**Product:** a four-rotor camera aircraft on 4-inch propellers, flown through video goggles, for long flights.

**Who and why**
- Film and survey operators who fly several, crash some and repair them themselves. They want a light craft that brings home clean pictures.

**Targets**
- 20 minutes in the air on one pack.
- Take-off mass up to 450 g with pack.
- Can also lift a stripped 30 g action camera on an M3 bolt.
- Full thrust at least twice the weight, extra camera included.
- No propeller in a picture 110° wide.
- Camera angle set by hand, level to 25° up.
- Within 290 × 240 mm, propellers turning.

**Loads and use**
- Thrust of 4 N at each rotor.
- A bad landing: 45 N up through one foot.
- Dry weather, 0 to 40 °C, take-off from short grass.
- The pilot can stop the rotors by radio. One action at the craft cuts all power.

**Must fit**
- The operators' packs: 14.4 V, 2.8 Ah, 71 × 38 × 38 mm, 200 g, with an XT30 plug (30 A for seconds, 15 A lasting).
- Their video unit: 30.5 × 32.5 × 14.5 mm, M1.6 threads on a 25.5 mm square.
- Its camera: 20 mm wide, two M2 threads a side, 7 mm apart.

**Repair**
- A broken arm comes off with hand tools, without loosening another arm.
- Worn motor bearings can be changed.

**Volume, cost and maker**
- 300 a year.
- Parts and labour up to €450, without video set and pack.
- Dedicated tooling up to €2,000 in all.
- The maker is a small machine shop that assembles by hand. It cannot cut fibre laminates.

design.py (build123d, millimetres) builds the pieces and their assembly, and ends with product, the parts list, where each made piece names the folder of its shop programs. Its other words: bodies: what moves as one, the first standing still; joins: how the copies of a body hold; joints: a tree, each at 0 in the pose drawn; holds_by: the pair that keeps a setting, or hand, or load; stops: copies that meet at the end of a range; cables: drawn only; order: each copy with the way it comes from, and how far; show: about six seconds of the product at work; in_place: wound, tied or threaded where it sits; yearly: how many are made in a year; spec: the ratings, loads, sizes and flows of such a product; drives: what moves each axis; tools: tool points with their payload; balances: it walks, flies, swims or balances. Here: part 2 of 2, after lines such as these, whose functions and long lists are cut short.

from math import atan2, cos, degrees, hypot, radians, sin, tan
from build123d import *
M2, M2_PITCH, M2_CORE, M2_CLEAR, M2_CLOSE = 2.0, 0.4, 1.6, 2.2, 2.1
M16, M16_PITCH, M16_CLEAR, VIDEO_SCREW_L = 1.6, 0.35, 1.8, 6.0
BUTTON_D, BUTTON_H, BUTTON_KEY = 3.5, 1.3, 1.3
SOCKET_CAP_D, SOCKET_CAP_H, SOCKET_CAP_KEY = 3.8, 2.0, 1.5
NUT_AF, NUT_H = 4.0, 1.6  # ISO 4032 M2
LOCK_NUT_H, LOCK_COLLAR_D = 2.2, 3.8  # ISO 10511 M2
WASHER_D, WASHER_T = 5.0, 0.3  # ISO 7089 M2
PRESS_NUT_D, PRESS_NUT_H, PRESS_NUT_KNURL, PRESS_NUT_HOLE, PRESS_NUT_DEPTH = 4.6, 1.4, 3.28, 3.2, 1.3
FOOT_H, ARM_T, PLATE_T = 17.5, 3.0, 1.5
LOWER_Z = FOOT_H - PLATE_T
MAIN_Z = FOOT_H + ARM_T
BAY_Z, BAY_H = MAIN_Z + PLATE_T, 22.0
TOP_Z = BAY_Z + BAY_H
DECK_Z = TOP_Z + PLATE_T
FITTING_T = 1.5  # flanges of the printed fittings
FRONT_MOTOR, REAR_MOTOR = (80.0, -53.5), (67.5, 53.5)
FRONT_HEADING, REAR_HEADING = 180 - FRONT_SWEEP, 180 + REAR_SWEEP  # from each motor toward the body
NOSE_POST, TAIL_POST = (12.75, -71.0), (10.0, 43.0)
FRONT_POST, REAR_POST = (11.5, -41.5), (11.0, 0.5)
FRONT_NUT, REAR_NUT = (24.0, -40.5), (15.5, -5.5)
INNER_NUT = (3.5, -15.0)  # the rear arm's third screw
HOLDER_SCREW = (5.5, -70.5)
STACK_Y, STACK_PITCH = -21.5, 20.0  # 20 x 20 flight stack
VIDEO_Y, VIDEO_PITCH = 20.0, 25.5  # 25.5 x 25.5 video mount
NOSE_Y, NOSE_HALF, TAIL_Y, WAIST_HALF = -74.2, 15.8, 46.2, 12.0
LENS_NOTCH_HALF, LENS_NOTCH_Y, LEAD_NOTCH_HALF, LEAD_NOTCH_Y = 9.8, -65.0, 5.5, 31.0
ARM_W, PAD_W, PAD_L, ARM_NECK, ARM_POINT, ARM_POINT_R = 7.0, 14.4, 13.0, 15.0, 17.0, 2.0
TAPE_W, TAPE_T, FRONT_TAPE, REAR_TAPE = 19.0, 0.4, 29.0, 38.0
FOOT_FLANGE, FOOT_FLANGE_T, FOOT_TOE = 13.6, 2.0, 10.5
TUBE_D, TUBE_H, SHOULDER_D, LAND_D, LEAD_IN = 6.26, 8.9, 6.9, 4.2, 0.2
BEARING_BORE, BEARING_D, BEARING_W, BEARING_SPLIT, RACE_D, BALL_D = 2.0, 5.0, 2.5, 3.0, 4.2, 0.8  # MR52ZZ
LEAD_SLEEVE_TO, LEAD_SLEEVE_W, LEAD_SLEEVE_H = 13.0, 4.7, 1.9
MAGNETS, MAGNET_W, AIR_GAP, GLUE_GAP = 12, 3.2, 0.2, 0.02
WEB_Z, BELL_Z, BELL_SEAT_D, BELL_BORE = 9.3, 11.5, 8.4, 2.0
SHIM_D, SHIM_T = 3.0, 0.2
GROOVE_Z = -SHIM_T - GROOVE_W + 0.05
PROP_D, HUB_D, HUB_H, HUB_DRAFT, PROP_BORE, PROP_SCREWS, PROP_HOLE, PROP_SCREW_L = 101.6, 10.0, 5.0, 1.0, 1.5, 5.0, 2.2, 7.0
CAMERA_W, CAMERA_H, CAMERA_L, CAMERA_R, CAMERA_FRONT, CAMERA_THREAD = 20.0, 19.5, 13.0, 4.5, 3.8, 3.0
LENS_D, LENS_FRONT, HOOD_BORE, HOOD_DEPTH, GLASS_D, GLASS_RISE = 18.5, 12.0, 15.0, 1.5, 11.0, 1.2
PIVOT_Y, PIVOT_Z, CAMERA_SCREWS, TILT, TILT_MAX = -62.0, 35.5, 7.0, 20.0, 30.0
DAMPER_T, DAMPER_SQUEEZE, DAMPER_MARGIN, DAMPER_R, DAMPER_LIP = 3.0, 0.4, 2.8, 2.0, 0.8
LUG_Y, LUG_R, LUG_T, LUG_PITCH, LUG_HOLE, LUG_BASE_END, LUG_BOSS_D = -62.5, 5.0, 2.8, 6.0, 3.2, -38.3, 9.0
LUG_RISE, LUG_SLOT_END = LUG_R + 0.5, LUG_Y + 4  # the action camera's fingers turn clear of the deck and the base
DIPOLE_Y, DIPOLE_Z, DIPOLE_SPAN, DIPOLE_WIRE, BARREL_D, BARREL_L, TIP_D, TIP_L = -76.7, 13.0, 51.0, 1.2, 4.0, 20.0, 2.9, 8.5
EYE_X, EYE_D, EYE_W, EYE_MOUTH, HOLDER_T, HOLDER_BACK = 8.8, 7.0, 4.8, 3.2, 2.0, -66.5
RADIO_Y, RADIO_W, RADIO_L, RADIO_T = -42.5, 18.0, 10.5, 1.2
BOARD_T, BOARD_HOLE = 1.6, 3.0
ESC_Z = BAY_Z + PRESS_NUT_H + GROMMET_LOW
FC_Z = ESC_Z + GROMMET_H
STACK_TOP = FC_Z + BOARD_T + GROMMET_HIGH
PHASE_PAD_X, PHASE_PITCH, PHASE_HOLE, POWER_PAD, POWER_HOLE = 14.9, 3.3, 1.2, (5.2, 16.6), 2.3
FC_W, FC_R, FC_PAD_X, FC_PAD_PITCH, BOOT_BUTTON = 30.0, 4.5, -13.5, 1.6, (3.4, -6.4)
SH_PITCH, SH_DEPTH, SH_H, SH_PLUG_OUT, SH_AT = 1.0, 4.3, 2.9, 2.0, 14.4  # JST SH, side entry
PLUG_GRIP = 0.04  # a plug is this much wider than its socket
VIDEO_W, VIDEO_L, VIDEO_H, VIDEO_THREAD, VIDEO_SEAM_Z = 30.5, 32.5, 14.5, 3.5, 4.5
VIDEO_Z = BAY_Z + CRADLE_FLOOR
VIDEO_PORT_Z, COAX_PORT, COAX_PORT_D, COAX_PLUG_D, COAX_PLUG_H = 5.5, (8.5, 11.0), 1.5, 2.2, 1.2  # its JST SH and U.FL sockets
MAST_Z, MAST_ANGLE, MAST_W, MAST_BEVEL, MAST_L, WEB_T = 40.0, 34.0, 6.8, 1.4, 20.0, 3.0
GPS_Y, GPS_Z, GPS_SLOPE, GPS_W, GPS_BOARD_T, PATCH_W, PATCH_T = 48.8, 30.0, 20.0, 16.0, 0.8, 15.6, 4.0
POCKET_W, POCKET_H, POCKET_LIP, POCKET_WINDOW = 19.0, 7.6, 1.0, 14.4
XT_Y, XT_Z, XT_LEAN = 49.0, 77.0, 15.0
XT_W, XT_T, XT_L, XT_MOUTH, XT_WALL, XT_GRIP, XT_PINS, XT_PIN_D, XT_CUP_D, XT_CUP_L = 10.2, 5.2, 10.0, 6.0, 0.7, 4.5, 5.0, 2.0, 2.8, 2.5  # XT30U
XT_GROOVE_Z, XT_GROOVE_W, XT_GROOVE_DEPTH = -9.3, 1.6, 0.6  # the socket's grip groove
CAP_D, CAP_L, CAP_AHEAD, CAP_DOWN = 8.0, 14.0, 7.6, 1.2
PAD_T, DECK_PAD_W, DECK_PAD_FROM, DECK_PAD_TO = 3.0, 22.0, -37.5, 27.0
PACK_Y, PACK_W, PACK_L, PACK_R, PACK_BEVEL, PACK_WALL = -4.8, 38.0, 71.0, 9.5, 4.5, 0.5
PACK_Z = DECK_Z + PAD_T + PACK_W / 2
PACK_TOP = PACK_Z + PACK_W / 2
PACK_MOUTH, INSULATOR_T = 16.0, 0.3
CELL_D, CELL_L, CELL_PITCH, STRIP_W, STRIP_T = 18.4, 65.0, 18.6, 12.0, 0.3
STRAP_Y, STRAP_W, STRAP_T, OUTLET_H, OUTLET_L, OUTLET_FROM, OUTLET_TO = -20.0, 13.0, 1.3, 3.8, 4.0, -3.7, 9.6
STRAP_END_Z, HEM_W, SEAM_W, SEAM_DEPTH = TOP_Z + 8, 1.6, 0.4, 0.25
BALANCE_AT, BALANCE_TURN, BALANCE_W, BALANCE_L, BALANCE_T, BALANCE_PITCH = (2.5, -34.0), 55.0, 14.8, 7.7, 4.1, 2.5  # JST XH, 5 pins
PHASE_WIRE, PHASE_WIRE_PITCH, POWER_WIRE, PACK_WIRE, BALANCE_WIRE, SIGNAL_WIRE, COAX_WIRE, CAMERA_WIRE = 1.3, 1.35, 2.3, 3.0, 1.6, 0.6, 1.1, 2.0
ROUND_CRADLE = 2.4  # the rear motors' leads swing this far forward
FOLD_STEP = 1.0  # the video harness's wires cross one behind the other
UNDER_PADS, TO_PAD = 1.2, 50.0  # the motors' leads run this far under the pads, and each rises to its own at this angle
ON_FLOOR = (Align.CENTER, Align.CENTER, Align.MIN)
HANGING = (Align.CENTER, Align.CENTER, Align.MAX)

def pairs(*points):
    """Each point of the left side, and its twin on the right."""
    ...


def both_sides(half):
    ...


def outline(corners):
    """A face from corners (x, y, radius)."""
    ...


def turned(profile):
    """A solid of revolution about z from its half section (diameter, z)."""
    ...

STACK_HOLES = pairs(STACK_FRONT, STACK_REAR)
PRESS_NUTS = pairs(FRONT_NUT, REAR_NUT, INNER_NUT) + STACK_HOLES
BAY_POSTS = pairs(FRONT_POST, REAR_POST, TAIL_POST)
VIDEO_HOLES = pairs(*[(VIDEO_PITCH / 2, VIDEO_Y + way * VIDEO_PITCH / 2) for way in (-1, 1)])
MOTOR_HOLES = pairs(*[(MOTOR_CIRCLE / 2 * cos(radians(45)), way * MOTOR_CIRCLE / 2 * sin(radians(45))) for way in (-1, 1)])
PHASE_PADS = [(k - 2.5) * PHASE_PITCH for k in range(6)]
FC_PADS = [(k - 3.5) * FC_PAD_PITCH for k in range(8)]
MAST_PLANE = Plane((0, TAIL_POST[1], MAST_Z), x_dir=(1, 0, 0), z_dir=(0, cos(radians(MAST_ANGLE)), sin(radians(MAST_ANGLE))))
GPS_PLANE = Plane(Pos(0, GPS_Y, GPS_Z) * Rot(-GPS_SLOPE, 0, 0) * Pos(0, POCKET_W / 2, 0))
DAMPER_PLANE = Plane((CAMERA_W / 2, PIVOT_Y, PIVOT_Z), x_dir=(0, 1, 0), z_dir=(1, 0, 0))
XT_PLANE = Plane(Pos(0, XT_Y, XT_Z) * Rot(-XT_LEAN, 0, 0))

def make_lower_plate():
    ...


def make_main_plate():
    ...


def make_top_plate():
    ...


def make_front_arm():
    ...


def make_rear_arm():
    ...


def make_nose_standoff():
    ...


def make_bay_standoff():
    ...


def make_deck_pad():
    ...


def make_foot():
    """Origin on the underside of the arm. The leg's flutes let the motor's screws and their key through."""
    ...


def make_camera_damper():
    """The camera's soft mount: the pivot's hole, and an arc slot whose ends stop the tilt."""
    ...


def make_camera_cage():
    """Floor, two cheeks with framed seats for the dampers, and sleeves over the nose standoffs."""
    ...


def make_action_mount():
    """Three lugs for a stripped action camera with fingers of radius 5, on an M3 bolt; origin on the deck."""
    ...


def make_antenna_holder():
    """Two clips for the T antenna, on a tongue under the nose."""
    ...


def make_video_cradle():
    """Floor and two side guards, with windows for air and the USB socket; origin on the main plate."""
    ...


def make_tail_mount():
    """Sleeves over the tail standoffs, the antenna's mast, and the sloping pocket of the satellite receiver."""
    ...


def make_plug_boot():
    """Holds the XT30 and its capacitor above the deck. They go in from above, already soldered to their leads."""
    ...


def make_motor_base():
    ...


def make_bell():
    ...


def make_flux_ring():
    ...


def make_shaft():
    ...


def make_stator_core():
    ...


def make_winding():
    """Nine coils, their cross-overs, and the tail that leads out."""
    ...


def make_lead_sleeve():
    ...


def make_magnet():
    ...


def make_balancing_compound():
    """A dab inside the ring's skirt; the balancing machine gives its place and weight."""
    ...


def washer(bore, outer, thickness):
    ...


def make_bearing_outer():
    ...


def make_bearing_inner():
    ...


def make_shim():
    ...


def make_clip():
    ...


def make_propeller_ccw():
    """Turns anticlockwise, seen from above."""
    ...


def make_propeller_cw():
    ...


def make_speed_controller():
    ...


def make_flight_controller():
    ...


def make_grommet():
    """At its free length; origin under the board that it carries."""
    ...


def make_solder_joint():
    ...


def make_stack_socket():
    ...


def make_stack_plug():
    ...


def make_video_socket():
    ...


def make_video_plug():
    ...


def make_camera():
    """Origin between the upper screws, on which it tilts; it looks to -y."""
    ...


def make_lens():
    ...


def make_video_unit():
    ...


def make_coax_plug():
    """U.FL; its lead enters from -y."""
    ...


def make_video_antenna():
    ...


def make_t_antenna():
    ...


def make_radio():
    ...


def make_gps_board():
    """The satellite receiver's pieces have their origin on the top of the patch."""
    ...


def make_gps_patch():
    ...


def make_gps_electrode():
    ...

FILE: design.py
def xt_section(wall=0.0):
    """Two rounded corners key the plug."""
    x, y = XT_W / 2 - wall, XT_T / 2 - wall
    return outline([(x, -y, 0.3), (x, y, 0.3), (-x, y, 1.8 - wall), (-x, -y, 1.8 - wall)])


def make_power_socket():
    """XT30 pieces have their origin at the socket's mouth."""
    with BuildPart() as part:
        with BuildSketch():
            add(xt_section())
        extrude(amount=-XT_L)
        with BuildSketch():
            add(xt_section(XT_WALL))
        extrude(amount=-XT_MOUTH, mode=Mode.SUBTRACT)
        with GridLocations(XT_PINS, 0, 2, 1):
            Hole(XT_PIN_D / 2)
        with Locations((0, XT_T / 2, XT_GROOVE_Z)):
            Box(XT_W, XT_GROOVE_DEPTH, XT_GROOVE_W, align=(Align.CENTER, Align.MAX, Align.MIN), mode=Mode.SUBTRACT)
    return part.part


def make_power_pin():
    with BuildPart() as part:
        add(turned([(0, -1), (XT_PIN_D - 0.8, -1), (XT_PIN_D, -1.4), (XT_PIN_D, -XT_L), (XT_CUP_D, -XT_L), (XT_CUP_D, -XT_L - XT_CUP_L), (0, -XT_L - XT_CUP_L)]))
    return part.part


def make_pack_plug():
    with BuildPart() as part:
        with BuildSketch():
            add(xt_section())
        extrude(amount=XT_GRIP)
        with BuildSketch():
            add(xt_section(XT_WALL - PLUG_GRIP / 2))
        extrude(amount=-XT_MOUTH)
        with GridLocations(XT_PINS, 0, 2, 1):
            Hole(XT_CUP_D / 2)
    return part.part


def make_pack_contact():
    with BuildPart() as part:
        add(turned([(0, 0), (XT_PIN_D, 0), (XT_PIN_D, -XT_MOUTH), (XT_CUP_D, -XT_MOUTH), (XT_CUP_D, XT_GRIP + 1), (0, XT_GRIP + 1)]))
    return part.part


def make_capacitor():
    with BuildPart() as part:
        Cylinder(CAP_D / 2, CAP_L, align=HANGING)
        fillet(part.edges().filter_by(GeomType.CIRCLE), 0.6)
        Cylinder(CAP_D / 2 - 1, SEAM_DEPTH, align=HANGING, mode=Mode.SUBTRACT)  # the sleeve's rim stands round the bare top
        with PolarLocations(0, 2, angular_range=180):
            Box(CAP_D - 3, SEAM_W, 2 * SEAM_DEPTH, align=HANGING, mode=Mode.SUBTRACT)  # the vent's score
    return part.part


def make_pack_sleeve():
    """Slid over the cells and then shrunk; origin at the middle of the pack."""
    with BuildPart() as part:
        for y, inset in ((-PACK_L / 2, PACK_BEVEL), (-CELL_L / 2 - 0.8, 0), (CELL_L / 2 + 0.8, 0), (PACK_L / 2, PACK_BEVEL)):
            with BuildSketch(Plane.XZ.offset(y)):
                RectangleRounded(PACK_W - 2 * inset, PACK_W - 2 * inset, PACK_R - inset / 2)
        loft(ruled=True)
        with BuildSketch(Plane.XZ):
            RectangleRounded(PACK_W - 2 * PACK_WALL, PACK_W - 2 * PACK_WALL, PACK_R - PACK_WALL)
        extrude(amount=CELL_L / 2 + STRIP_T + INSULATOR_T, both=True, mode=Mode.SUBTRACT)
        with BuildSketch(Plane.XZ):
            RectangleRounded(PACK_MOUTH, PACK_MOUTH, 3)  # the sleeve leaves the middle of the rear end open
        extrude(amount=-PACK_L, mode=Mode.SUBTRACT)
        with Locations((OUTLET_FROM, STRAP_Y - PACK_Y, PACK_W / 2 - 0.2)):  # where the leads come out, under the strap
            Box(OUTLET_TO - OUTLET_FROM, OUTLET_L, OUTLET_H + 0.2, align=(Align.MIN, Align.MAX, Align.MIN))
    return part.part


def make_cell():
    with BuildPart() as part:
        add(turned([(0, 0), (CELL_D - 0.8, 0), (CELL_D, 0.5), (CELL_D, CELL_L - 1.7), (CELL_D - 0.8, CELL_L - 1.2), (6.6, CELL_L - 1.2), (6.6, CELL_L), (0, CELL_L)]))
    return part.part


def make_nickel_strip():
    with BuildPart() as part:
        Box(CELL_PITCH + STRIP_W, STRIP_T, STRIP_W)
    return part.part


def make_insulator():
    with BuildPart() as part:
        with BuildSketch(Plane.XZ):
            RectangleRounded(PACK_W - 2 * PACK_WALL, PACK_W - 2 * PACK_WALL, PACK_R - PACK_WALL)
        extrude(amount=INSULATOR_T / 2, both=True)
    return part.part


def make_balance_plug():
    """Its wires enter from +y."""
    with BuildPart() as part:
        Box(BALANCE_W - 1, BALANCE_L, BALANCE_T, align=ON_FLOOR)
        with Locations((0, BALANCE_L / 2 - 0.4, 0)):
            Box(BALANCE_W, 0.8, BALANCE_T, align=ON_FLOOR)
        with Locations((0, -BALANCE_L / 2, BALANCE_T)):
            with GridLocations(BALANCE_PITCH, 0, 5, 1):
                Box(1.1, 4.5, 1.2, align=HANGING, mode=Mode.SUBTRACT)
    return part.part


def make_strap():
    """Round the deck, the pack and its folded leads; the free end laps down the right side."""
    def loop(out):
        side, crown = PACK_W / 2 + out, PACK_TOP + OUTLET_H + out
        return outline(both_sides([(WAIST_HALF + 0.8 + out / 2, TOP_Z - out, 1 + out), (side, TOP_Z + 7 - out / 2, 5 + out), (side, PACK_TOP - 1 + out / 2, 7 + out), (14 + out / 2, crown, 4 + out)]))

    with BuildPart(mode=Mode.PRIVATE) as lap:
        with BuildSketch(Plane.YZ.offset(8)):
            add(outline([(STRAP_W / 2, STRAP_END_Z, 5), (STRAP_W / 2, 2 * PACK_TOP, 0), (-STRAP_W / 2, 2 * PACK_TOP, 0), (-STRAP_W / 2, STRAP_END_Z, 5)]))
        extrude(amount=-PACK_W)
        with BuildSketch(Plane.XZ):
            add(loop(2 * STRAP_T))
        extrude(amount=STRAP_W, both=True, mode=Mode.INTERSECT)
        with BuildSketch(*[Plane.XZ.offset(side * (STRAP_W / 2 - HEM_W)) for side in (1, -1)]):  # the stitched hems
            add(loop(3 * STRAP_T))
            add(loop(2 * STRAP_T - SEAM_DEPTH), mode=Mode.SUBTRACT)
        extrude(amount=SEAM_W / 2, both=True, mode=Mode.SUBTRACT)
    with BuildPart() as part:
        with BuildSketch(Plane.XZ):
            add(loop(STRAP_T))
        extrude(amount=STRAP_W / 2, both=True)
        with BuildSketch(*[Plane.XZ.offset(side * (STRAP_W / 2 - HEM_W)) for side in (1, -1)]):
            add(loop(2 * STRAP_T))
            add(loop(STRAP_T - SEAM_DEPTH), mode=Mode.SUBTRACT)
        extrude(amount=SEAM_W / 2, both=True, mode=Mode.SUBTRACT)
        add(lap.part)
        with BuildSketch(Plane.XZ):
            add(loop(0))
        extrude(amount=STRAP_W, both=True, mode=Mode.SUBTRACT)
    return part.part


def make_tape():
    """Wound round the arm and its three leads; origin on the top of the arm."""
    def loop(out):
        return outline(both_sides([(ARM_W / 2 + out, -ARM_T - out, out), (ARM_W / 2 + out, out / 2, out), (1.8 + out / 2, PHASE_WIRE + 0.15 + out, 0.5 + out)]))

    with BuildPart() as part:
        with BuildSketch(Plane.YZ):
            add(loop(TAPE_T))
            add(loop(0), mode=Mode.SUBTRACT)
        extrude(amount=TAPE_W)
    return part.part


# ======== Standard parts

def socket_screw(d, length, head_d, head_h, key, rounding):
    with BuildPart() as part:
        Cylinder(head_d / 2, head_h, align=ON_FLOOR)
        fillet(part.edges().sort_by(Axis.Z)[-1], rounding)
        Cylinder(d / 2, length, align=HANGING)
        chamfer(part.edges().sort_by(Axis.Z)[0], 0.2)
        with BuildSketch(Plane.XY.offset(head_h)):
            RegularPolygon(key / 2, 6, major_radius=False)
        extrude(amount=-0.55 * head_h, mode=Mode.SUBTRACT)
    return part.part


def button_screw(length):
    return socket_screw(M2, length, BUTTON_D, BUTTON_H, BUTTON_KEY, 0.9)


def make_propeller_screw():
    return socket_screw(M2, PROP_SCREW_L, SOCKET_CAP_D, SOCKET_CAP_H, SOCKET_CAP_KEY, 0.2)


def make_video_screw():
    return socket_screw(M16, VIDEO_SCREW_L, 3, 1.6, 1.5, 0.15)


def make_washer():
    return washer(M2_CLEAR, WASHER_D, WASHER_T)


def make_nut():
    with BuildPart() as part:
        with BuildSketch():
            RegularPolygon(NUT_AF / 2, 6, major_radius=False)
        extrude(amount=NUT_H)
        Hole(M2 / 2)
    return part.part


def make_lock_nut():
    with BuildPart() as part:
        add(make_nut())
        add(washer(M2, LOCK_COLLAR_D, LOCK_NUT_H))
    return part.part


def make_press_nut():
    with BuildPart() as part:
        add(turned([(M2, -PRESS_NUT_DEPTH), (PRESS_NUT_KNURL, -PRESS_NUT_DEPTH), (PRESS_NUT_KNURL, 0), (PRESS_NUT_D, 0), (PRESS_NUT_D, PRESS_NUT_H - 0.3), (PRESS_NUT_D - 0.6, PRESS_NUT_H), (M2, PRESS_NUT_H)]))
    return part.part


# ======== Places

ROTORS = [  # name, side, motor, heading of its arm, angle of its blades, sense (1: anticlockwise), start of its tape
    ("front left rotor", 1, FRONT_MOTOR, FRONT_HEADING, -40, 1, FRONT_TAPE), ("front right rotor", -1, FRONT_MOTOR, FRONT_HEADING, 23, -1, FRONT_TAPE),
    ("rear left rotor", 1, REAR_MOTOR, REAR_HEADING, 0, -1, REAR_TAPE), ("rear right rotor", -1, REAR_MOTOR, REAR_HEADING, -10, 1, REAR_TAPE)]
MOUNTS = [Pos(side * x, y, MAIN_Z) * Rot(0, 0, 90 + side * (heading - 90)) for _, side, (x, y), heading, *_ in ROTORS]
SPINS = [Pos(side * x, y, MAIN_Z) * Rot(0, 0, angle) for _, side, (x, y), _, angle, *_ in ROTORS]
CAMERA_AT = Pos(0, PIVOT_Y, PIVOT_Z) * Rot(-TILT, 0, 0)
BALANCE_PLACE = Pos(*BALANCE_AT, PACK_TOP) * Rot(0, 0, BALANCE_TURN)
UPSIDE_DOWN = Rot(0, 180, 0)
BEARING_ZS = (0, TUBE_H - BEARING_W)
STACK_SOCKETS = [Pos(0, STACK_Y - SH_AT, z + BOARD_T) for z in (ESC_Z, FC_Z)]
VIDEO_SOCKETS = [Pos(0, STACK_Y + SH_AT, FC_Z + BOARD_T) * Rot(0, 0, 180), Pos(0, VIDEO_Y - VIDEO_L / 2, VIDEO_Z + VIDEO_PORT_Z)]
COAX_PLUGS = [Pos(x, VIDEO_Y + y, VIDEO_Z + VIDEO_H) for x, y in pairs(COAX_PORT)]
SCREW_LENGTHS = {"Camera screw": 5, "Frame screw": 6, "Clamp screw": 7, "Root screw": 10, "Stack screw": 20}

if __name__ == "__main__":
    front_arm, rear_arm, foot, tape = make_front_arm(), make_rear_arm(), make_foot(), make_tape()
    nose_standoff, bay_standoff, nut, press_nut = make_nose_standoff(), make_bay_standoff(), make_nut(), make_press_nut()
    base, core, winding, lead_sleeve = make_motor_base(), make_stator_core(), make_winding(), make_lead_sleeve()
    bell, flux_ring, magnet, shaft, shim, clip = make_bell(), make_flux_ring(), make_magnet(), make_shaft(), make_shim(), make_clip()
    bearing_outer, bearing_inner, ccw, cw = make_bearing_outer(), make_bearing_inner(), make_propeller_ccw(), make_propeller_cw()
    grommet, solder_joint, stack_socket, stack_plug = make_grommet(), make_solder_joint(), make_stack_socket(), make_stack_plug()
    cell, strip, insulator, power_pin, pack_contact = make_cell(), make_nickel_strip(), make_insulator(), make_power_pin(), make_pack_contact()
    video_screw, propeller_screw, stack_washer, lock_nut = make_video_screw(), make_propeller_screw(), make_washer(), make_lock_nut()
    south_magnet, compound, damper, video_plug, coax_plug = make_magnet(), make_balancing_compound(), make_camera_damper(), make_video_plug(), make_coax_plug()
    screw = {name: button_screw(length) for name, length in SCREW_LENGTHS.items()}
    pack, xt, gps = Pos(0, PACK_Y, PACK_Z), XT_PLANE.location, GPS_PLANE.location * Pos(0, 0, -POCKET_LIP)
    assembly = Compound(children=[
        Pos(0, 0, LOWER_Z) * make_lower_plate(),  # Lower plate-1
        Pos(0, 0, MAIN_Z) * make_main_plate(),  # Main plate-1
        Pos(0, 0, TOP_Z) * make_top_plate(),  # Top plate-1
        MOUNTS[0] * Pos(0, 0, -ARM_T) * front_arm,  # Front arm-1
        MOUNTS[1] * Rot(180, 0, 0) * front_arm,  # Front arm-2
        MOUNTS[2] * Pos(0, 0, -ARM_T) * rear_arm,  # Rear arm-1
        MOUNTS[3] * Rot(180, 0, 0) * rear_arm,  # Rear arm-2
        *[Pos(x, y, FOOT_H) * nose_standoff for x, y in pairs(NOSE_POST)],  # Nose standoff
        *[Pos(x, y, BAY_Z) * bay_standoff for x, y in BAY_POSTS],  # Bay standoff
        *[Pos(x, y, BAY_Z) * press_nut for x, y in PRESS_NUTS],  # Press nut
        *[at * Pos(0, 0, -ARM_T) * foot for at in MOUNTS],  # Foot
        *[at * Pos(rotor[6], 0, 0) * tape for at, rotor in zip(MOUNTS, ROTORS)],  # Tape
        *[at * base for at in MOUNTS],  # Motor base
        *[at * core for at in MOUNTS],  # Stator core
        *[at * winding for at in MOUNTS],  # Winding
        *[at * lead_sleeve for at in MOUNTS],  # Lead sleeve
        *[at * Pos(0, 0, z) * bearing_outer for at in MOUNTS for z in BEARING_ZS],  # Bearing outer ring
        *[at * Pos(0, 0, z) * bearing_inner for at in SPINS for z in BEARING_ZS],  # Bearing inner ring
        *[at * bell for at in SPINS],  # Bell
        *[at * flux_ring for at in SPINS],  # Flux ring
        *[at * Rot(0, 0, k * 360 / MAGNETS) * magnet for at in SPINS for k in range(0, MAGNETS, 2)],  # Magnet
        *[at * Rot(0, 0, k * 360 / MAGNETS) * south_magnet for at in SPINS for k in range(1, MAGNETS, 2)],  # South magnet
        *[at * compound for at in SPINS],  # Balancing compound
        *[at * shaft for at in SPINS],  # Shaft
        *[at * Pos(0, 0, -SHIM_T) * shim for at in SPINS],  # Shim
        *[at * Pos(0, 0, GROOVE_Z) * clip for at in SPINS],  # Clip
        *[at * Pos(0, 0, BELL_Z) * ccw for at, rotor in zip(SPINS, ROTORS) if rotor[5] > 0],  # Propeller CCW
        *[at * Pos(0, 0, BELL_Z) * cw for at, rotor in zip(SPINS, ROTORS) if rotor[5] < 0],  # Propeller CW
        *[at * Pos(way * PROP_SCREWS / 2, 0, BELL_Z + HUB_H) * propeller_screw for at in SPINS for way in (1, -1)],  # Propeller screw
        Pos(0, STACK_Y, ESC_Z) * make_speed_controller(),  # Speed controller-1
        Pos(0, STACK_Y, FC_Z) * make_flight_controller(),  # Flight controller-1
        *[Pos(x, y, z) * grommet for z in (ESC_Z, FC_Z) for x, y in STACK_HOLES],  # Grommet
        *[Pos(side * PHASE_PAD_X, STACK_Y + y, ESC_Z + BOARD_T) * solder_joint for side in (1, -1) for y in PHASE_PADS],  # Solder joint
        *[at * stack_socket for at in STACK_SOCKETS],  # Stack socket
        *[at * stack_plug for at in STACK_SOCKETS],  # Stack plug
        VIDEO_SOCKETS[0] * make_video_socket(),  # Video socket-1
        *[at * video_plug for at in VIDEO_SOCKETS],  # Video plug
        *[at * coax_plug for at in COAX_PLUGS],  # Coax plug
        Pos() * make_camera_cage(),  # Camera cage-1
        *[DAMPER_PLANE.location * Pos(0, 0, z) * damper for z in (0, -CAMERA_W - DAMPER_T)],  # Camera damper
        CAMERA_AT * make_camera(),  # Camera-1
        CAMERA_AT * Pos(0, HOOD_DEPTH - LENS_FRONT, -CAMERA_SCREWS / 2) * Rot(90, 0, 0) * make_lens(),  # Lens-1
        Pos(0, 0, DECK_Z) * make_action_mount(),  # Action mount-1
        Pos() * make_antenna_holder(),  # Antenna holder-1
        Pos(0, DIPOLE_Y, DIPOLE_Z) * Rot(0, 90, 0) * make_t_antenna(),  # T antenna-1
        Pos(0, RADIO_Y, BAY_Z) * make_radio(),  # Radio receiver-1
        Pos(0, VIDEO_Y, BAY_Z) * make_video_cradle(),  # Video cradle-1
        Pos(0, VIDEO_Y, VIDEO_Z) * make_video_unit(),  # Video unit-1
        Pos() * make_tail_mount(),  # Tail mount-1
        MAST_PLANE.location * make_video_antenna(),  # Video antenna-1
        gps * make_gps_board(),  # GPS board-1
        gps * make_gps_patch(),  # GPS patch-1
        gps * make_gps_electrode(),  # GPS electrode-1
        Pos() * make_plug_boot(),  # Plug boot-1
        xt * make_power_socket(),  # Power socket-1
        *[xt * Pos(side * XT_PINS / 2, 0) * power_pin for side in (1, -1)],  # Power pin
        xt * Pos(0, -CAP_AHEAD, -CAP_DOWN) * make_capacitor(),  # Capacitor-1
        xt * make_pack_plug(),  # Pack plug-1
        *[xt * Pos(side * XT_PINS / 2, 0) * pack_contact for side in (1, -1)],  # Pack contact
        Pos(0, (DECK_PAD_FROM + DECK_PAD_TO) / 2, DECK_Z) * make_deck_pad(),  # Deck pad-1
        pack * make_pack_sleeve(),  # Pack sleeve-1
        *[pack * Pos(x * CELL_PITCH / 2, x * z * CELL_L / 2, z * CELL_PITCH / 2) * Rot(x * z * 90, 0, 0) * cell for x in (1, -1) for z in (1, -1)],  # Cell
        *[pack * Pos(x * CELL_PITCH / 2, (CELL_L + STRIP_T) / 2, 0) * Rot(0, 90, 0) * strip for x in (1, -1)],  # Nickel strip
        pack * Pos(0, -(CELL_L + STRIP_T) / 2, -CELL_PITCH / 2) * strip,  # Nickel strip-3
        *[pack * Pos(0, way * (CELL_L / 2 + STRIP_T + INSULATOR_T / 2), 0) * insulator for way in (1, -1)],  # Insulator
        BALANCE_PLACE * make_balance_plug(),  # Balance plug-1
        Pos(0, STRAP_Y, 0) * make_strap(),  # Strap-1
        *[CAMERA_AT * Pos(side * (CAMERA_W / 2 + DAMPER_T - DAMPER_SQUEEZE), 0, z) * Rot(0, side * 90, 0) * screw["Camera screw"] for side in (1, -1) for z in (0, -CAMERA_SCREWS)],  # Camera screw
        *[Pos(x, y, LOWER_Z) * UPSIDE_DOWN * screw["Frame screw"] for x, y in pairs(NOSE_POST)],  # Frame screw
        *[Pos(x, y, MAIN_Z) * UPSIDE_DOWN * screw["Frame screw"] for x, y in pairs(TAIL_POST)],  # Frame screw
        *[Pos(x, y, DECK_Z) * screw["Frame screw"] for x, y in pairs(REAR_POST)],  # Frame screw
        *[Pos(x, y, DECK_Z + FITTING_T) * screw["Frame screw"] for x, y in pairs(NOSE_POST, FRONT_POST, TAIL_POST)],  # Frame screw
        *[Pos(x, y, FOOT_H) * UPSIDE_DOWN * screw["Frame screw"] for x, y in pairs(INNER_NUT)],  # Frame screw
        *[at * Pos(x, y, -ARM_T - FOOT_FLANGE_T) * UPSIDE_DOWN * screw["Clamp screw"] for at in MOUNTS for x, y in MOTOR_HOLES],  # Clamp screw
        *[Pos(x, y, LOWER_Z) * UPSIDE_DOWN * screw["Clamp screw"] for x, y in pairs(FRONT_NUT, REAR_NUT)],  # Clamp screw
        *[Pos(x, y, LOWER_Z - HOLDER_T) * UPSIDE_DOWN * screw["Clamp screw"] for x, y in pairs(HOLDER_SCREW)],  # Clamp screw
        *[Pos(x, y, LOWER_Z) * UPSIDE_DOWN * screw["Root screw"] for x, y in pairs(FRONT_POST, REAR_POST)],  # Root screw
        *[Pos(x, y, MAIN_Z - WASHER_T) * stack_washer for x, y in STACK_HOLES],  # Washer
        *[Pos(x, y, MAIN_Z - WASHER_T) * UPSIDE_DOWN * screw["Stack screw"] for x, y in STACK_HOLES],  # Stack screw
        *[Pos(x, y, MAIN_Z) * UPSIDE_DOWN * video_screw for x, y in VIDEO_HOLES],  # Video screw
        *[Pos(x, y, STACK_TOP) * lock_nut for x, y in STACK_HOLES],  # Lock nut
        *[Pos(x, y, FOOT_H + FITTING_T) * nut for x, y in pairs(HOLDER_SCREW)],  # Nut
    ])


# ======== Wiring

BLACK_WIRE, RED_WIRE, WHITE_WIRE, YELLOW_WIRE = "#141414 rubber", "#d8352b rubber", "white rubber", "#e0c020 rubber"


def lead(d, finish, corners, radius=None, last_body="frame"):
    """A wire along straight runs between the corners, which it takes at a radius of three diameters or more."""
    points = [Vector(c) for c in corners]
    ways = [(b - a).normalized() for a, b in zip(points, points[1:])]
    through = [(points[0], ways[0])]
    for corner, before, after in zip(points[1:], ways, ways[1:]):
        reach = (radius or 3.2 * d) * tan(radians(before.get_angle(after) / 2))
        for point, way in ((corner - before * reach, before), (corner + after * reach, after)):
            if (point - through[-1][0]).dot(way) > 0.3:
                through.append((point, way))
    if (points[-1] - through[-1][0]).dot(ways[-1]) < 0.3:
        through.pop()
    through.append((points[-1], ways[-1]))
    rows = [["frame", [round(v, 2) for v in point], [round(v, 3) for v in way]] for point, way in through]
    rows[-1][0] = last_body
    return {"d": d, "finish": finish, "through": rows}


def placed(at, *point):
    return (at * Pos(*point)).position


def abreast(corners, across):
    """The corners of a wire that runs so far to the left of a ribbon's middle."""
    points = [Vector(c) for c in corners]
    lefts = [Vector(a.Y - b.Y, b.X - a.X).normalized() for a, b in zip(points, points[1:])]
    return [p + (u + v) * (across / (1 + u.dot(v))) for p, u, v in zip(points, lefts[:1] + lefts, lefts + lefts[-1:])]


def phase_leads(side, motor, heading, tape_at):
    """Along the arm, over the press nut, and side by side under the speed controller, where each rises into its own pad."""
    low, high, front = MAIN_Z + PHASE_WIRE / 2 + 0.05, ESC_Z - UNDER_PADS - PHASE_WIRE / 2, motor[1] < 0
    along, climb, way = Pos(*motor) * Rot(0, 0, heading), tape_at + TAPE_W + 2, 1 if front else -1
    leads = []
    for k, lane in enumerate((0, 1, -1)):  # from the nearest pad, which the middle lead takes
        across, x = -way * lane * PHASE_WIRE_PITCH, PHASE_PAD_X + lane * PHASE_WIRE_PITCH
        start, pad = placed(along, 0, across, high), Vector(PHASE_PAD_X, STACK_Y + PHASE_PADS[k if front else 5 - k], ESC_Z)
        turn = placed(along, (x - start.X) / cos(radians(heading)), across, high) - Vector(0, 0 if front else ROUND_CRADLE)
        run = hypot(x - pad.X, pad.Z - high) / tan(radians(TO_PAD))
        corners = [placed(along, LEAD_SLEEVE_TO, across, low), placed(along, climb, across, low), placed(along, climb + 4.5, across, high), turn, Vector(x, pad.Y - way * run, high), pad]
        leads.append(lead(PHASE_WIRE, BLACK_WIRE, [(side * p.X, p.Y, p.Z) for p in corners]))
    return leads


def pack_lead(side, finish):
    x, z = OUTLET_TO - 2 + side * PACK_WIRE / 1.9, PACK_TOP + PACK_WIRE / 2 + 0.2
    pin = side * XT_PINS / 2
    return lead(PACK_WIRE, finish, [(x, STRAP_Y, z), (x, 22, z), placed(XT_PLANE.location, pin, 0, 34), placed(XT_PLANE.location, pin, 0, XT_GRIP + 1)])


def balance_lead(k):
    z = PACK_TOP + BALANCE_WIRE / 2 + 0.3
    entry, ahead = [placed(BALANCE_PLACE, 0, BALANCE_L / 2 + run, BALANCE_T / 2) for run in (0, 14)]
    middle = [(0.2, STRAP_Y, z), (0.2, -11, z), (2.6, 21, z + 7.5), (-16.5, 19, z + 4.5), (-10.5, -7, z), ahead, entry]
    corners = abreast(middle, (k - 2) * (BALANCE_WIRE + 0.05))
    corners[-1] = placed(BALANCE_PLACE, (k - 2) * BALANCE_PITCH, BALANCE_L / 2, BALANCE_T / 2)
    return lead(BALANCE_WIRE, RED_WIRE if k else BLACK_WIRE, corners, radius=8.6 - (k - 2) * BALANCE_WIRE)


OVER_STACK, ON_VIDEO = STACK_TOP + LOCK_NUT_H + 1, VIDEO_Z + VIDEO_H + COAX_PLUG_H / 2
OVER_VIDEO = VIDEO_Z + VIDEO_H + COAX_PLUG_H + POWER_WIRE / 2 + 0.05


def power_lead(side, finish):
    """Bowed out over the video unit, so that the deck and the boot can be lifted with the lead soldered."""
    pin, x, y = side * XT_PINS / 2, side * POWER_PAD[0], STACK_Y + POWER_PAD[1]
    drop = (XT_Z - OVER_VIDEO) / cos(radians(XT_LEAN))
    bow = [(pin, LEAD_NOTCH_Y, OVER_VIDEO), (side * 13, 18, OVER_VIDEO), (x, 5.5, OVER_VIDEO)]
    return lead(POWER_WIRE, finish, [placed(XT_PLANE.location, pin, 0, -XT_L - XT_CUP_L), placed(XT_PLANE.location, pin, 0, -drop), *bow, (x, y, OVER_VIDEO), (x, y, ESC_Z + BOARD_T)])


def capacitor_lead(side, finish):
    x, low = side * 1.2, -CAP_DOWN - CAP_L - 3
    corners = [(x, -CAP_AHEAD, -CAP_DOWN - CAP_L), (x, -CAP_AHEAD, low), (x, -1.2, low), (x, -1.2, -XT_L - XT_CUP_L + 0.5)]
    return lead(SIGNAL_WIRE, finish, [placed(XT_PLANE.location, *c) for c in corners])

def stack_wire(k, finish):
    x, y = (k - 3.5) * SH_PITCH, STACK_Y - SH_AT - SH_PLUG_OUT
    low, high = [z + BOARD_T + SH_H / 2 for z in (ESC_Z, FC_Z)]
    return lead(SIGNAL_WIRE, finish, [(x, y, low), (x, y - 3, low), (x, y - 3, high), (x, y, high)], radius=2.5)


def video_wire(k, finish):
    """From a pin of the flight controller's plug to the same pin of the video unit's. The plugs look opposite ways, so the wires change sides where they lie folded on the unit."""
    x, fold, high = (k - 2.5) * SH_PITCH, VIDEO_Y - 4 + (k - 2.5) * FOLD_STEP, ON_VIDEO + 4.1
    start, end = (placed(at, x, -SH_PLUG_OUT, SH_H / 2) for at in VIDEO_SOCKETS)
    out = [(start.X, y, z) for y, z in ((start.Y, start.Z), (start.Y + 2, start.Z), (start.Y + 2, high), (fold, high))]
    back = [(end.X, y, z) for y, z in ((fold, ON_VIDEO), (end.Y - 2, ON_VIDEO), (end.Y - 2, end.Z), (end.Y, end.Z))]
    return lead(SIGNAL_WIRE, finish, out + back)


def antenna_lead(side, plug):
    """Out of the stem, and in a loop on the video unit to its plug."""
    x, end, loop = side * 0.6, placed(plug, 0, -COAX_PLUG_D, COAX_PLUG_H / 2), VIDEO_Y + 1
    drop = (MAST_Z - ON_VIDEO) / sin(radians(MAST_ANGLE))
    return lead(COAX_WIRE, BLACK_WIRE, [placed(MAST_PLANE.location, x, 0, 0), placed(MAST_PLANE.location, x, 0, -drop), (x, loop, ON_VIDEO), (end.X, loop, ON_VIDEO), end])


def to_fc_pad(x, k):
    y = STACK_Y + FC_PADS[k]
    return [(x, y, OVER_STACK), (FC_PAD_X, y, OVER_STACK), (FC_PAD_X, y, FC_Z + BOARD_T)]


def radio_wire(k, finish):
    x, y = -8.2 + 0.8 * k, RADIO_Y + RADIO_L / 2 - 1
    return lead(SIGNAL_WIRE, finish, [(x, y, BAY_Z + RADIO_T), (x, y, OVER_STACK), *to_fc_pad(x, k)])


def gps_wire(k, finish):
    near, x, z = (k - 1.5) * 0.7, -8.5 + SIGNAL_WIRE * k, BAY_Z + 0.5
    start = placed(GPS_PLANE.location, near, 0.6 - GPS_W / 2, -POCKET_LIP - PATCH_T - GPS_BOARD_T - SIGNAL_WIRE / 2)
    return lead(SIGNAL_WIRE, finish, [start, (near, TAIL_POST[1] - 2, z), (near, VIDEO_Y + 8, z), (x, VIDEO_Y - 8, z), (x, REAR_POST[1], z), (x, REAR_POST[1], OVER_STACK), *to_fc_pad(x, 7 - k)])


CAMERA_BACK = CAMERA_L - CAMERA_FRONT
FOUR_WIRES = (BLACK_WIRE, RED_WIRE, WHITE_WIRE, YELLOW_WIRE)

# Rails
#   VBAT, 14.4 V (16.8 V full), 13 A in a hover: pack, 16 AWG leads, XT30 with its 470 uF capacitor, 18 AWG leads, speed controller's pads.
#     The flight controller reads the shunt and eases the throttle to keep the sum within the XT30's 30 A for seconds and 15 A lasting; the pack bears 35 A.
#     Any one motor may take its peak. The board bears all four peaks at once (41 A), and at 50 A its controllers open the bridges by themselves.
#     VBAT goes on by the eight-wire harness to the flight controller (0.9 A), of which 0.8 A pass by the six-wire harness to the video unit.
#   5 V, 0.8 A: the flight controller's step-down converter, for the radio and the satellite receiver. 3.3 V, 0.3 A: a regulator on each board.
# Each motor (10 A peak): three 26 AWG leads from its own bridge on the speed controller; its DShot signal comes by the eight-wire harness.
#   The bridges brake the motors and sense their back-EMF, so there are no brakes or encoders.
# Video unit: six wires, pin to like pin: 1 VBAT, 2 ground, 3 serial in, 4 serial out, 5 signal ground, 6 SBUS.
# Camera: one lead from the video unit, whose supply, return and data cores are drawn as one
# Video antenna: two coaxial leads, plugged on the video unit. T antenna: coaxial lead from the radio.
# Radio and satellite receiver: four wires each (ground, 5 V, serial out and in) to the flight controller's pads.
# Stop: the radio's disarm switch or a lost link cuts the bridges; pulling the XT30 isolates the craft.
# The pack has no fuse or cut-off, which would drop the craft; the flight controller reads its volts and amperes and warns the pilot.
# The pack's leads start at its sleeve; their way to the cells is not drawn
CABLES = [
    *[wire for _, side, motor, heading, _, _, tape_at in ROTORS for wire in phase_leads(side, motor, heading, tape_at)],
    pack_lead(1, RED_WIRE), pack_lead(-1, BLACK_WIRE), *[balance_lead(k) for k in range(5)],
    power_lead(1, RED_WIRE), power_lead(-1, BLACK_WIRE), capacitor_lead(1, RED_WIRE), capacitor_lead(-1, BLACK_WIRE),
    *[stack_wire(k, finish) for k, finish in enumerate((BLACK_WIRE, RED_WIRE, *[WHITE_WIRE] * 4, YELLOW_WIRE, BLACK_WIRE))],
    *[video_wire(k, finish) for k, finish in enumerate((RED_WIRE, BLACK_WIRE, WHITE_WIRE, WHITE_WIRE, BLACK_WIRE, YELLOW_WIRE))],
    *[radio_wire(k, finish) for k, finish in enumerate(FOUR_WIRES)],
    *[gps_wire(k, finish) for k, finish in enumerate(FOUR_WIRES)],
    lead(CAMERA_WIRE, BLACK_WIRE, [(7.6, VIDEO_Y - VIDEO_L / 2, VIDEO_Z + 12), (7.6, 0, VIDEO_Z + 12), (7.6, -8, OVER_STACK + 1), (7.6, -13, OVER_STACK + 1), (0, -22, OVER_STACK + 1), (0, -41, OVER_STACK + 1),
                                   placed(CAMERA_AT, 0, CAMERA_BACK + 5.5, 1), placed(CAMERA_AT, 0, CAMERA_BACK, 1)], last_body="camera"),
    *[antenna_lead(side, plug) for side, plug in zip((1, -1), COAX_PLUGS)],
    lead(COAX_WIRE, BLACK_WIRE, [(6, RADIO_Y - 4.2, BAY_Z + 2.3), (6, -52, BAY_Z + 2.3), (5, -52, DIPOLE_Z), (0, -66, DIPOLE_Z), (0, DIPOLE_Y + BARREL_D / 2, DIPOLE_Z)]),
]


# ======== Product

def copies(name, first, last=None):
    return [f"{name}-{k}" for k in range(first, (last or first) + 1)]


def share(name, each, k):
    """Motor k's copies of a piece."""
    return copies(name, each * (k - 1) + 1, each * k)


def made(folder, material, finish):
    return {"folder": folder, "material": material, "finish": finish}


def bought(name, material, finish, grams, **more):
    return {"bought": name, "material": material, "finish": finish, "grams": grams, **more}


def thread(male, d, pitch, start, end):
    return {"male": male, "d": d, "pitch": pitch, "from": list(start), "to": list(end)}


def put(names, way=None, travel=20):
    return {"put": names, "from": list(way), "travel": travel} if way else {"put": names}


UP, DOWN, LEFT, RIGHT, AHEAD, ASTERN = (0, 0, 1), (0, 0, -1), (1, 0, 0), (-1, 0, 0), (0, -1, 0), (0, 1, 0)
FRAME = ("aluminium 7075-T6", "#1b1b1c anodised aluminium")
FITTING, SMOKED = ("PA12", "#161617 plastic"), ("PC", "#8c8c8a clear plastic")
STATOR, BEARING = "wound stator 1404 9N 2750 KV, 16.8 V 10 A", "ball bearing MR52ZZ 2x5x2.5, radial play MC5"
PACK, PACK_XT, CRAFT_XT = "Li-ion battery pack 4S1P 18650, 14.4 V 2800 mAh 35 A", "XT30U-F plug 30 A", "XT30U-M socket 30 A"
CAMERA, GPS = "DJI O3 camera module", "GPS module M10 with patch antenna, 5 V"
PROPELLERS = ["Propeller CCW-1", "Propeller CW-1", "Propeller CW-2", "Propeller CCW-2"]
ARMS = ["Front arm-1", "Front arm-2", "Rear arm-1", "Rear arm-2"]
MOTORS = range(1, 5)


def magnets(k):
    return share("Magnet", MAGNETS // 2, k) + share("South magnet", MAGNETS // 2, k)


def motor_steps(k):
    return [
        {"group": f"rotor {k}", "steps": [put([f"Bell-{k}"]), put([f"Shaft-{k}"], DOWN), put([f"Flux ring-{k}"], DOWN), put(magnets(k), DOWN),
                                          put([f"Balancing compound-{k}"], DOWN)]},  # the rotor is spun and balanced to grade G6.3
        {"group": f"motor {k}", "steps": [
            put([f"Motor base-{k}"]), put([f"Bearing outer ring-{2 * k - 1}", f"Bearing inner ring-{2 * k - 1}"], DOWN), put([f"Bearing outer ring-{2 * k}", f"Bearing inner ring-{2 * k}"], UP),
            put([f"Stator core-{k}", f"Winding-{k}", f"Lead sleeve-{k}"], UP), put([f"@rotor {k}"], UP), put([f"Shim-{k}"], DOWN), put([f"Clip-{k}"], -SPINS[k - 1].x_axis.direction, 12)]},
        put([f"@motor {k}"], UP), put([f"Foot-{k}"], DOWN), put(share("Clamp screw", 4, k), DOWN, 30)]


product = {
    "name": "4-inch long-range FPV quadcopter",
    "yearly": 300,
    "pieces": {
        "Lower plate": made("lower_plate", *FRAME), "Main plate": made("main_plate", *FRAME), "Top plate": made("top_plate", *FRAME),
        "Front arm": made("front_arm", *FRAME), "Rear arm": made("rear_arm", *FRAME),
        "Nose standoff": made("nose_standoff", "aluminium 6061-T6", "#18181a anodised aluminium"),
        "Bay standoff": made("bay_standoff", "aluminium 6061-T6", "#18181a anodised aluminium"),
        "Foot": made("foot", "TPU", "#161617 rubber"), "Camera damper": made("camera_damper", "rubber EPDM", "black rubber"),
        "Camera cage": made("camera_cage", *FITTING), "Action mount": made("action_mount", *FITTING),
        "Antenna holder": made("antenna_holder", *FITTING), "Video cradle": made("video_cradle", *FITTING),
        "Tail mount": made("tail_mount", *FITTING), "Plug boot": made("plug_boot", *FITTING),
        "Deck pad": made("deck_pad", "rubber EPDM", "black rubber"),
        "Motor base": made("motor_base", "aluminium 6061-T6", "#18181a anodised aluminium"),
        "Bell": made("bell", "aluminium 6061-T6", "#5c4644 anodised aluminium"),
        "Flux ring": made("flux_ring", "mild steel S235", "nickel"),
        "Shaft": made("shaft", "stainless steel 420", "stainless steel"),
        "Speed controller": made("speed_controller", "FR4", "black plastic"), "Flight controller": made("flight_controller", "FR4", "black plastic"),
        **{f"Propeller {hand}": bought(f"two-blade propeller 4 x 2.8 inch, T-mount, {hand}", *SMOKED, 1.4) for hand in ("CCW", "CW")},
        "Stator core": bought(STATOR, "electrical steel M270-35A", "#39503c paint", 1.6),
        "Winding": bought(STATOR, "copper", "copper", 1.6),
        "Lead sleeve": bought(STATOR, "PVC", "black plastic", 0.1),
        **{name: bought(f"arc magnet N52H 4 x 3.2 x 1.1, {pole} pole inward", "neodymium", "nickel", 0.11) for name, pole in (("Magnet", "north"), ("South magnet", "south"))},
        "Balancing compound": bought("two-part rotor balancing compound", "epoxy", "#3a5fb0 plastic", 0.005),
        "Bearing outer ring": bought(BEARING, "bearing steel 100Cr6", "steel", 0.14), "Bearing inner ring": bought(BEARING, "bearing steel 100Cr6", "steel", 0.06),
        "Shim": bought("shim washer 2x3x0.2", "brass C260", "brass", 0.006),
        "Clip": {"bought": "DIN6799 1.5"},
        "Grommet": bought("silicone damping grommet M2", "silicone", "#a39a2a rubber", 0.1),
        "Solder joint": bought("solder SAC305", "tin", "tin", 0.04),
        "Stack socket": bought("JST SH socket SM08B-SRSS-TB", "PA6", "#e6e0cf plastic", 0.15), "Stack plug": bought("JST SH plug SHR-08V-S", "PA6", "white plastic", 0.08),
        "Video socket": bought("JST SH socket SM06B-SRSS-TB", "PA6", "#e6e0cf plastic", 0.12), "Video plug": bought("JST SH plug SHR-06V-S", "PA6", "white plastic", 0.06),
        "Camera": bought(CAMERA, "aluminium A380", "#1e1e20 paint", 8.1, threads=[
            thread(False, M2, M2_PITCH, (side * CAMERA_W / 2, 0, z), (side * (CAMERA_W / 2 - CAMERA_THREAD), 0, z)) for side in (1, -1) for z in (0, -CAMERA_SCREWS)]),
        "Lens": bought(CAMERA, "glass", "#07090d plastic", 0.2),
        "Video unit": bought("DJI O3 air unit video transmitter, 7.4 to 26.4 V", "aluminium A380", "#2a2a2c paint", 28, threads=[
            thread(False, M16, M16_PITCH, (x, y - VIDEO_Y, 0), (x, y - VIDEO_Y, VIDEO_THREAD)) for x, y in VIDEO_HOLES]),
        "Video antenna": bought("DJI O3 dual-band antenna", "PC", "#1c1c1d plastic", 3), "Coax plug": bought("U.FL plug", "brass C260", "gold", 0.02),
        "T antenna": bought("2.4 GHz T dipole antenna", "TPE", "#151515 plastic", 1),
        "Radio receiver": bought("ExpressLRS 2.4 GHz nano receiver, 5 V", "FR4", "black plastic", 0.7),
        "GPS board": bought(GPS, "FR4", "#c9c9c4 plastic", 0.9), "GPS patch": bought(GPS, "ceramic", "#b08d7c plastic", 3.8), "GPS electrode": bought(GPS, "silver", "#e3d8c3 paint", 0.1),
        "Power socket": bought(CRAFT_XT, "PA6", "#e0a524 plastic", 0.4), "Power pin": bought(CRAFT_XT, "brass C360", "gold", 0.3),
        "Pack plug": bought(PACK_XT, "PA6", "#e0a524 plastic", 0.4), "Pack contact": bought(PACK_XT, "brass C360", "gold", 0.3),
        "Capacitor": bought("electrolytic capacitor 470 uF 35 V", "aluminium", "aluminium", 1.3),
        "Pack sleeve": bought(PACK, "PVC", "#ee6238 plastic", 10, flexible=True),  # shrink film; its crumpled ends are drawn solid
        "Cell": bought(PACK, "steel", "#6d8f72 plastic", 46),
        "Nickel strip": bought(PACK, "nickel", "nickel", 1), "Insulator": bought(PACK, "card", "#3f8f86 paint", 0.4), "Balance plug": bought(PACK, "PA6", "white plastic", 0.4),
        "Strap": bought("hook-and-loop battery strap 13 x 220", "fabric", "#1c1c1f fabric", 4),
        "Tape": bought("acetate cloth tape 19 mm", "fabric", "#1a1a1a fabric", 0.2),
        **{name: bought(f"button head socket screw M2x{length} with thread-lock patch", "steel", "blackened steel", round(0.07 + 0.02 * length, 2), threads=[thread(True, M2, M2_PITCH, (0, 0, 0), (0, 0, -length))])
           for name, length in SCREW_LENGTHS.items()},
        # A polyamide patch locks these screws dry, as adhesive would crack the polycarbonate hubs.
        "Propeller screw": bought("socket cap screw M2x7 with nylon patch", "steel", "blackened steel", 0.28, threads=[thread(True, M2, M2_PITCH, (0, 0, 0), (0, 0, -PROP_SCREW_L))]),
        "Video screw": bought("socket cap screw M1.6x6 with thread-lock patch", "steel", "blackened steel", 0.16, threads=[thread(True, M16, M16_PITCH, (0, 0, 0), (0, 0, -VIDEO_SCREW_L))]),
        "Nut": {"bought": "ISO4032 M2", "finish": "blackened steel"}, "Lock nut": {"bought": "ISO10511 M2", "finish": "blackened steel"}, "Washer": {"bought": "ISO7089 M2", "finish": "blackened steel"},
        "Press nut": bought("knurled press nut M2", "steel", "zinc steel", 0.18, threads=[thread(False, M2, M2_PITCH, (0, 0, -PRESS_NUT_DEPTH), (0, 0, PRESS_NUT_H))]),
    },
    "bodies": {
        "frame": ["Lower plate-1"],
        **{rotor[0]: [f"Bell-{k}", f"Flux ring-{k}", f"Shaft-{k}", f"Shim-{k}", f"Clip-{k}", f"Balancing compound-{k}", PROPELLERS[k - 1],
                      *magnets(k), *share("Bearing inner ring", 2, k), *share("Propeller screw", 2, k)] for k, rotor in zip(MOTORS, ROTORS)},
        "camera": ["Camera-1", "Lens-1", *copies("Camera screw", 1, 4)],
    },
    "joins": [
        *[join for k in MOTORS for join in (
            [f"Shaft-{k}", f"Bell-{k}", "press"], [f"Flux ring-{k}", f"Bell-{k}", "press"], [f"Stator core-{k}", f"Motor base-{k}", "glue"], [f"Clip-{k}", f"Shaft-{k}", "snap"],
            *[[name, f"Flux ring-{k}", "glue"] for name in [*magnets(k), f"Balancing compound-{k}"]], *[[name, f"Motor base-{k}", "press"] for name in share("Bearing outer ring", 2, k)])],
        *[[name, "Main plate-1", "press"] for name in copies("Press nut", 1, len(PRESS_NUTS))],  # the knurl, which cuts into the plate, is drawn plain
        *[[name, "Speed controller-1", "solder"] for name in [*copies("Solder joint", 1, 12), "Stack socket-1"]],
        ["Stack socket-2", "Flight controller-1", "solder"], ["Video socket-1", "Flight controller-1", "solder"],
        # Plugs hold by the spring of their contacts, and pull out by hand
        ["Stack plug-1", "Stack socket-1", "press"], ["Stack plug-2", "Stack socket-2", "press"], ["Video plug-1", "Video socket-1", "press"], ["Pack plug-1", "Power socket-1", "press"],
        *[[name, "Video unit-1", "press"] for name in ["Video plug-2", *copies("Coax plug", 1, 2)]],
        ["T antenna-1", "Antenna holder-1", "snap"], ["Power socket-1", "Plug boot-1", "snap"], *[["Tail mount-1", name, "press"] for name in copies("Bay standoff", 5, 6)],
        ["GPS patch-1", "Tail mount-1", "glue"], ["Video antenna-1", "Tail mount-1", "glue"], ["Capacitor-1", "Plug boot-1", "glue"],
        # Self-adhesive; the radio's insulating foam tape is not drawn
        *[[f"Tape-{k}", ARMS[k - 1], "glue"] for k in MOTORS], ["Deck pad-1", "Top plate-1", "glue"], ["Radio receiver-1", "Main plate-1", "glue"],
        *[[f"Nickel strip-{strip}", f"Cell-{cell}", "weld"] for strip, cells in enumerate(((1, 2), (3, 4), (2, 4)), 1) for cell in cells],
        ["Strap-1", "Pack sleeve-1", "tie"], ["Strap-1", "Top plate-1", "tie"],  # drawn tight and closed by hook and loop
    ],
    "joints": [
        *[{"name": name, "type": "hinge", "on": "frame", "moves": name, "at": [side * x, y, MAIN_Z + TUBE_H / 2], "axis": [0, 0, sense]} for name, side, (x, y), _, _, sense, _ in ROTORS],
        {"name": "camera tilt", "type": "hinge", "on": "frame", "moves": "camera", "at": [0, PIVOT_Y, PIVOT_Z], "axis": [-1, 0, 0], "range": [-TILT, TILT_MAX - TILT],
         "holds_by": ["Camera screw-2", "Camera damper-1"]},
    ],
    "stops": [{"joint": "camera tilt", "at": end, "between": ["Camera screw-2", "Camera damper-1"]} for end in (-TILT, TILT_MAX - TILT)],
    # 3.5 mN m/A at 6 A lasting and 10 A peak; 31,000 rpm on 14.5 V. A rotor lifts 1 N at 15,500 rpm and 3 A, and 3.8 N at 10 A.
    "drives": [{"joint": rotor[0], "by": [f"Stator core-{k}", f"Flux ring-{k}"], "rated": 0.021, "peak": 0.035, "speed": 31000 * 6} for k, rotor in zip(MOTORS, ROTORS)],
    "tools": [{"on": "Action mount-1", "at": [0, LUG_Y, DECK_Z + LUG_RISE], "payload_kg": 0.03}],  # a stripped action camera
    "balances": True,  # it flies
    "cables": CABLES,
    "order": [
        put(["Main plate-1"]), put(copies("Press nut", 1, len(PRESS_NUTS)), UP), put(copies("Washer", 1, 4), DOWN), put(copies("Stack screw", 1, 4), DOWN, 30),
        {"group": "video unit", "steps": [put(["Video unit-1"]), put(["Video plug-2"], AHEAD)]},
        put(["Video cradle-1"], UP), put(["@video unit"], UP, 30), put(copies("Video screw", 1, 4), DOWN),
        # Each arm is screwed fast before the next comes.
        put(["Rear arm-1"], DOWN), put(["Frame screw-13"], DOWN), put(["Rear arm-2"], DOWN), put(["Frame screw-14"], DOWN), put(["Lower plate-1"], DOWN), put(copies("Clamp screw", 19, 20), DOWN),
        put(["Front arm-1"], LEFT, 30), put(["Clamp screw-17"], DOWN), put(["Front arm-2"], RIGHT, 30), put(["Clamp screw-18"], DOWN),
        put(copies("Bay standoff", 1, 6), UP), put(copies("Root screw", 1, 4), DOWN), put(copies("Nose standoff", 1, 2), UP), put(copies("Frame screw", 1, 4), DOWN),
        *[step for k in MOTORS for step in motor_steps(k)],
        # Socket, capacitor and power leads are soldered together in the open and fed into the boot; the leads are then soldered to the speed controller, before it is fitted.
        {"group": "power plug", "steps": [put(["Plug boot-1"]), put(["Power socket-1", *copies("Power pin", 1, 2), "Capacitor-1"], XT_PLANE.z_dir)]},
        {"group": "speed controller", "steps": [put(["Speed controller-1"]), put(["Stack socket-1"], UP), put(copies("Grommet", 1, 4), UP)]},
        put(["@speed controller"], UP, 30), put(copies("Solder joint", 1, 12), UP), {"put": copies("Tape", 1, 4), "in_place": "wound"},
        {"group": "flight controller", "steps": [put(["Flight controller-1"]), put(["Stack socket-2", "Video socket-1"], UP), put(["Video plug-1"], ASTERN), put(copies("Grommet", 5, 8), UP)]},
        put(["@flight controller"], UP), put(copies("Lock nut", 1, 4), UP), put(["Radio receiver-1"], UP, 30), put(copies("Stack plug", 1, 2), AHEAD, 10),
        {"group": "cage", "steps": [put(["Camera cage-1"]), put(["Camera damper-1"], RIGHT, 8), put(["Camera damper-2"], LEFT, 8), put(copies("Nut", 1, 2), UP, 30)]},
        put(["@cage"], UP, 30), put(["Antenna holder-1"], DOWN), put(copies("Clamp screw", 21, 22), DOWN), put(["T antenna-1"], DOWN, 10),
        put(["Camera-1", "Lens-1"], UP, 30), put(copies("Camera screw", 1, 2), LEFT), put(copies("Camera screw", 3, 4), RIGHT),
        {"group": "tail", "steps": [put(["Tail mount-1"]), put(["GPS board-1", "GPS patch-1", "GPS electrode-1"], -GPS_PLANE.z_dir)]},
        put(["@tail"], UP, 30), put(["Video antenna-1"], MAST_PLANE.z_dir, 30), put(copies("Coax plug", 1, 2), UP),
        {"group": "deck", "steps": [put(["Top plate-1"]), put(["@power plug"], ASTERN, 25)]},
        put(["@deck"], UP), put(["Action mount-1"], UP), put(copies("Frame screw", 5, 12), UP), put(["Deck pad-1"], UP),
        put(PROPELLERS, UP), put(copies("Propeller screw", 1, 8), UP),
        # The pack is bought whole, with its leads and plug; these are its maker's steps
        {"group": "pack", "steps": [put(["Cell-1"]), put(["Cell-2"], DOWN), put(["Cell-3"], RIGHT), put(["Cell-4"], DOWN), put(copies("Nickel strip", 1, 2), ASTERN), put(["Nickel strip-3"], AHEAD),
                                    put(["Insulator-1"], ASTERN), put(["Insulator-2"], AHEAD), {"put": ["Pack sleeve-1"], "in_place": "shrunk"}, put(["Balance plug-1"], UP)]},
        put(["@pack"], UP, 40), {"put": ["Strap-1"], "in_place": "wound"},
        put(["Pack plug-1", *copies("Pack contact", 1, 2)], XT_PLANE.z_dir),
    ],
    "show": [
        {"move": {"camera tilt": -TILT}, "seconds": 0.8}, {"move": {"camera tilt": TILT_MAX - TILT}, "seconds": 0.8},
        {"move": {rotor[0]: 540 for rotor in ROTORS}, "seconds": 1.5, "steady": True},
        {"move": {rotor[0]: 3600 for rotor in ROTORS}, "seconds": 3, "steady": True},
    ],
    "spec": {"grams": 405, "volts": 14.4,  # take-off mass, estimated from the masses of such parts; the leads and the boards' small parts come on top
             "loads": [{"on": f"Motor base-{k}", "newtons": 4, "way": list(UP)} for k in MOTORS]},  # thrust at full throttle
}
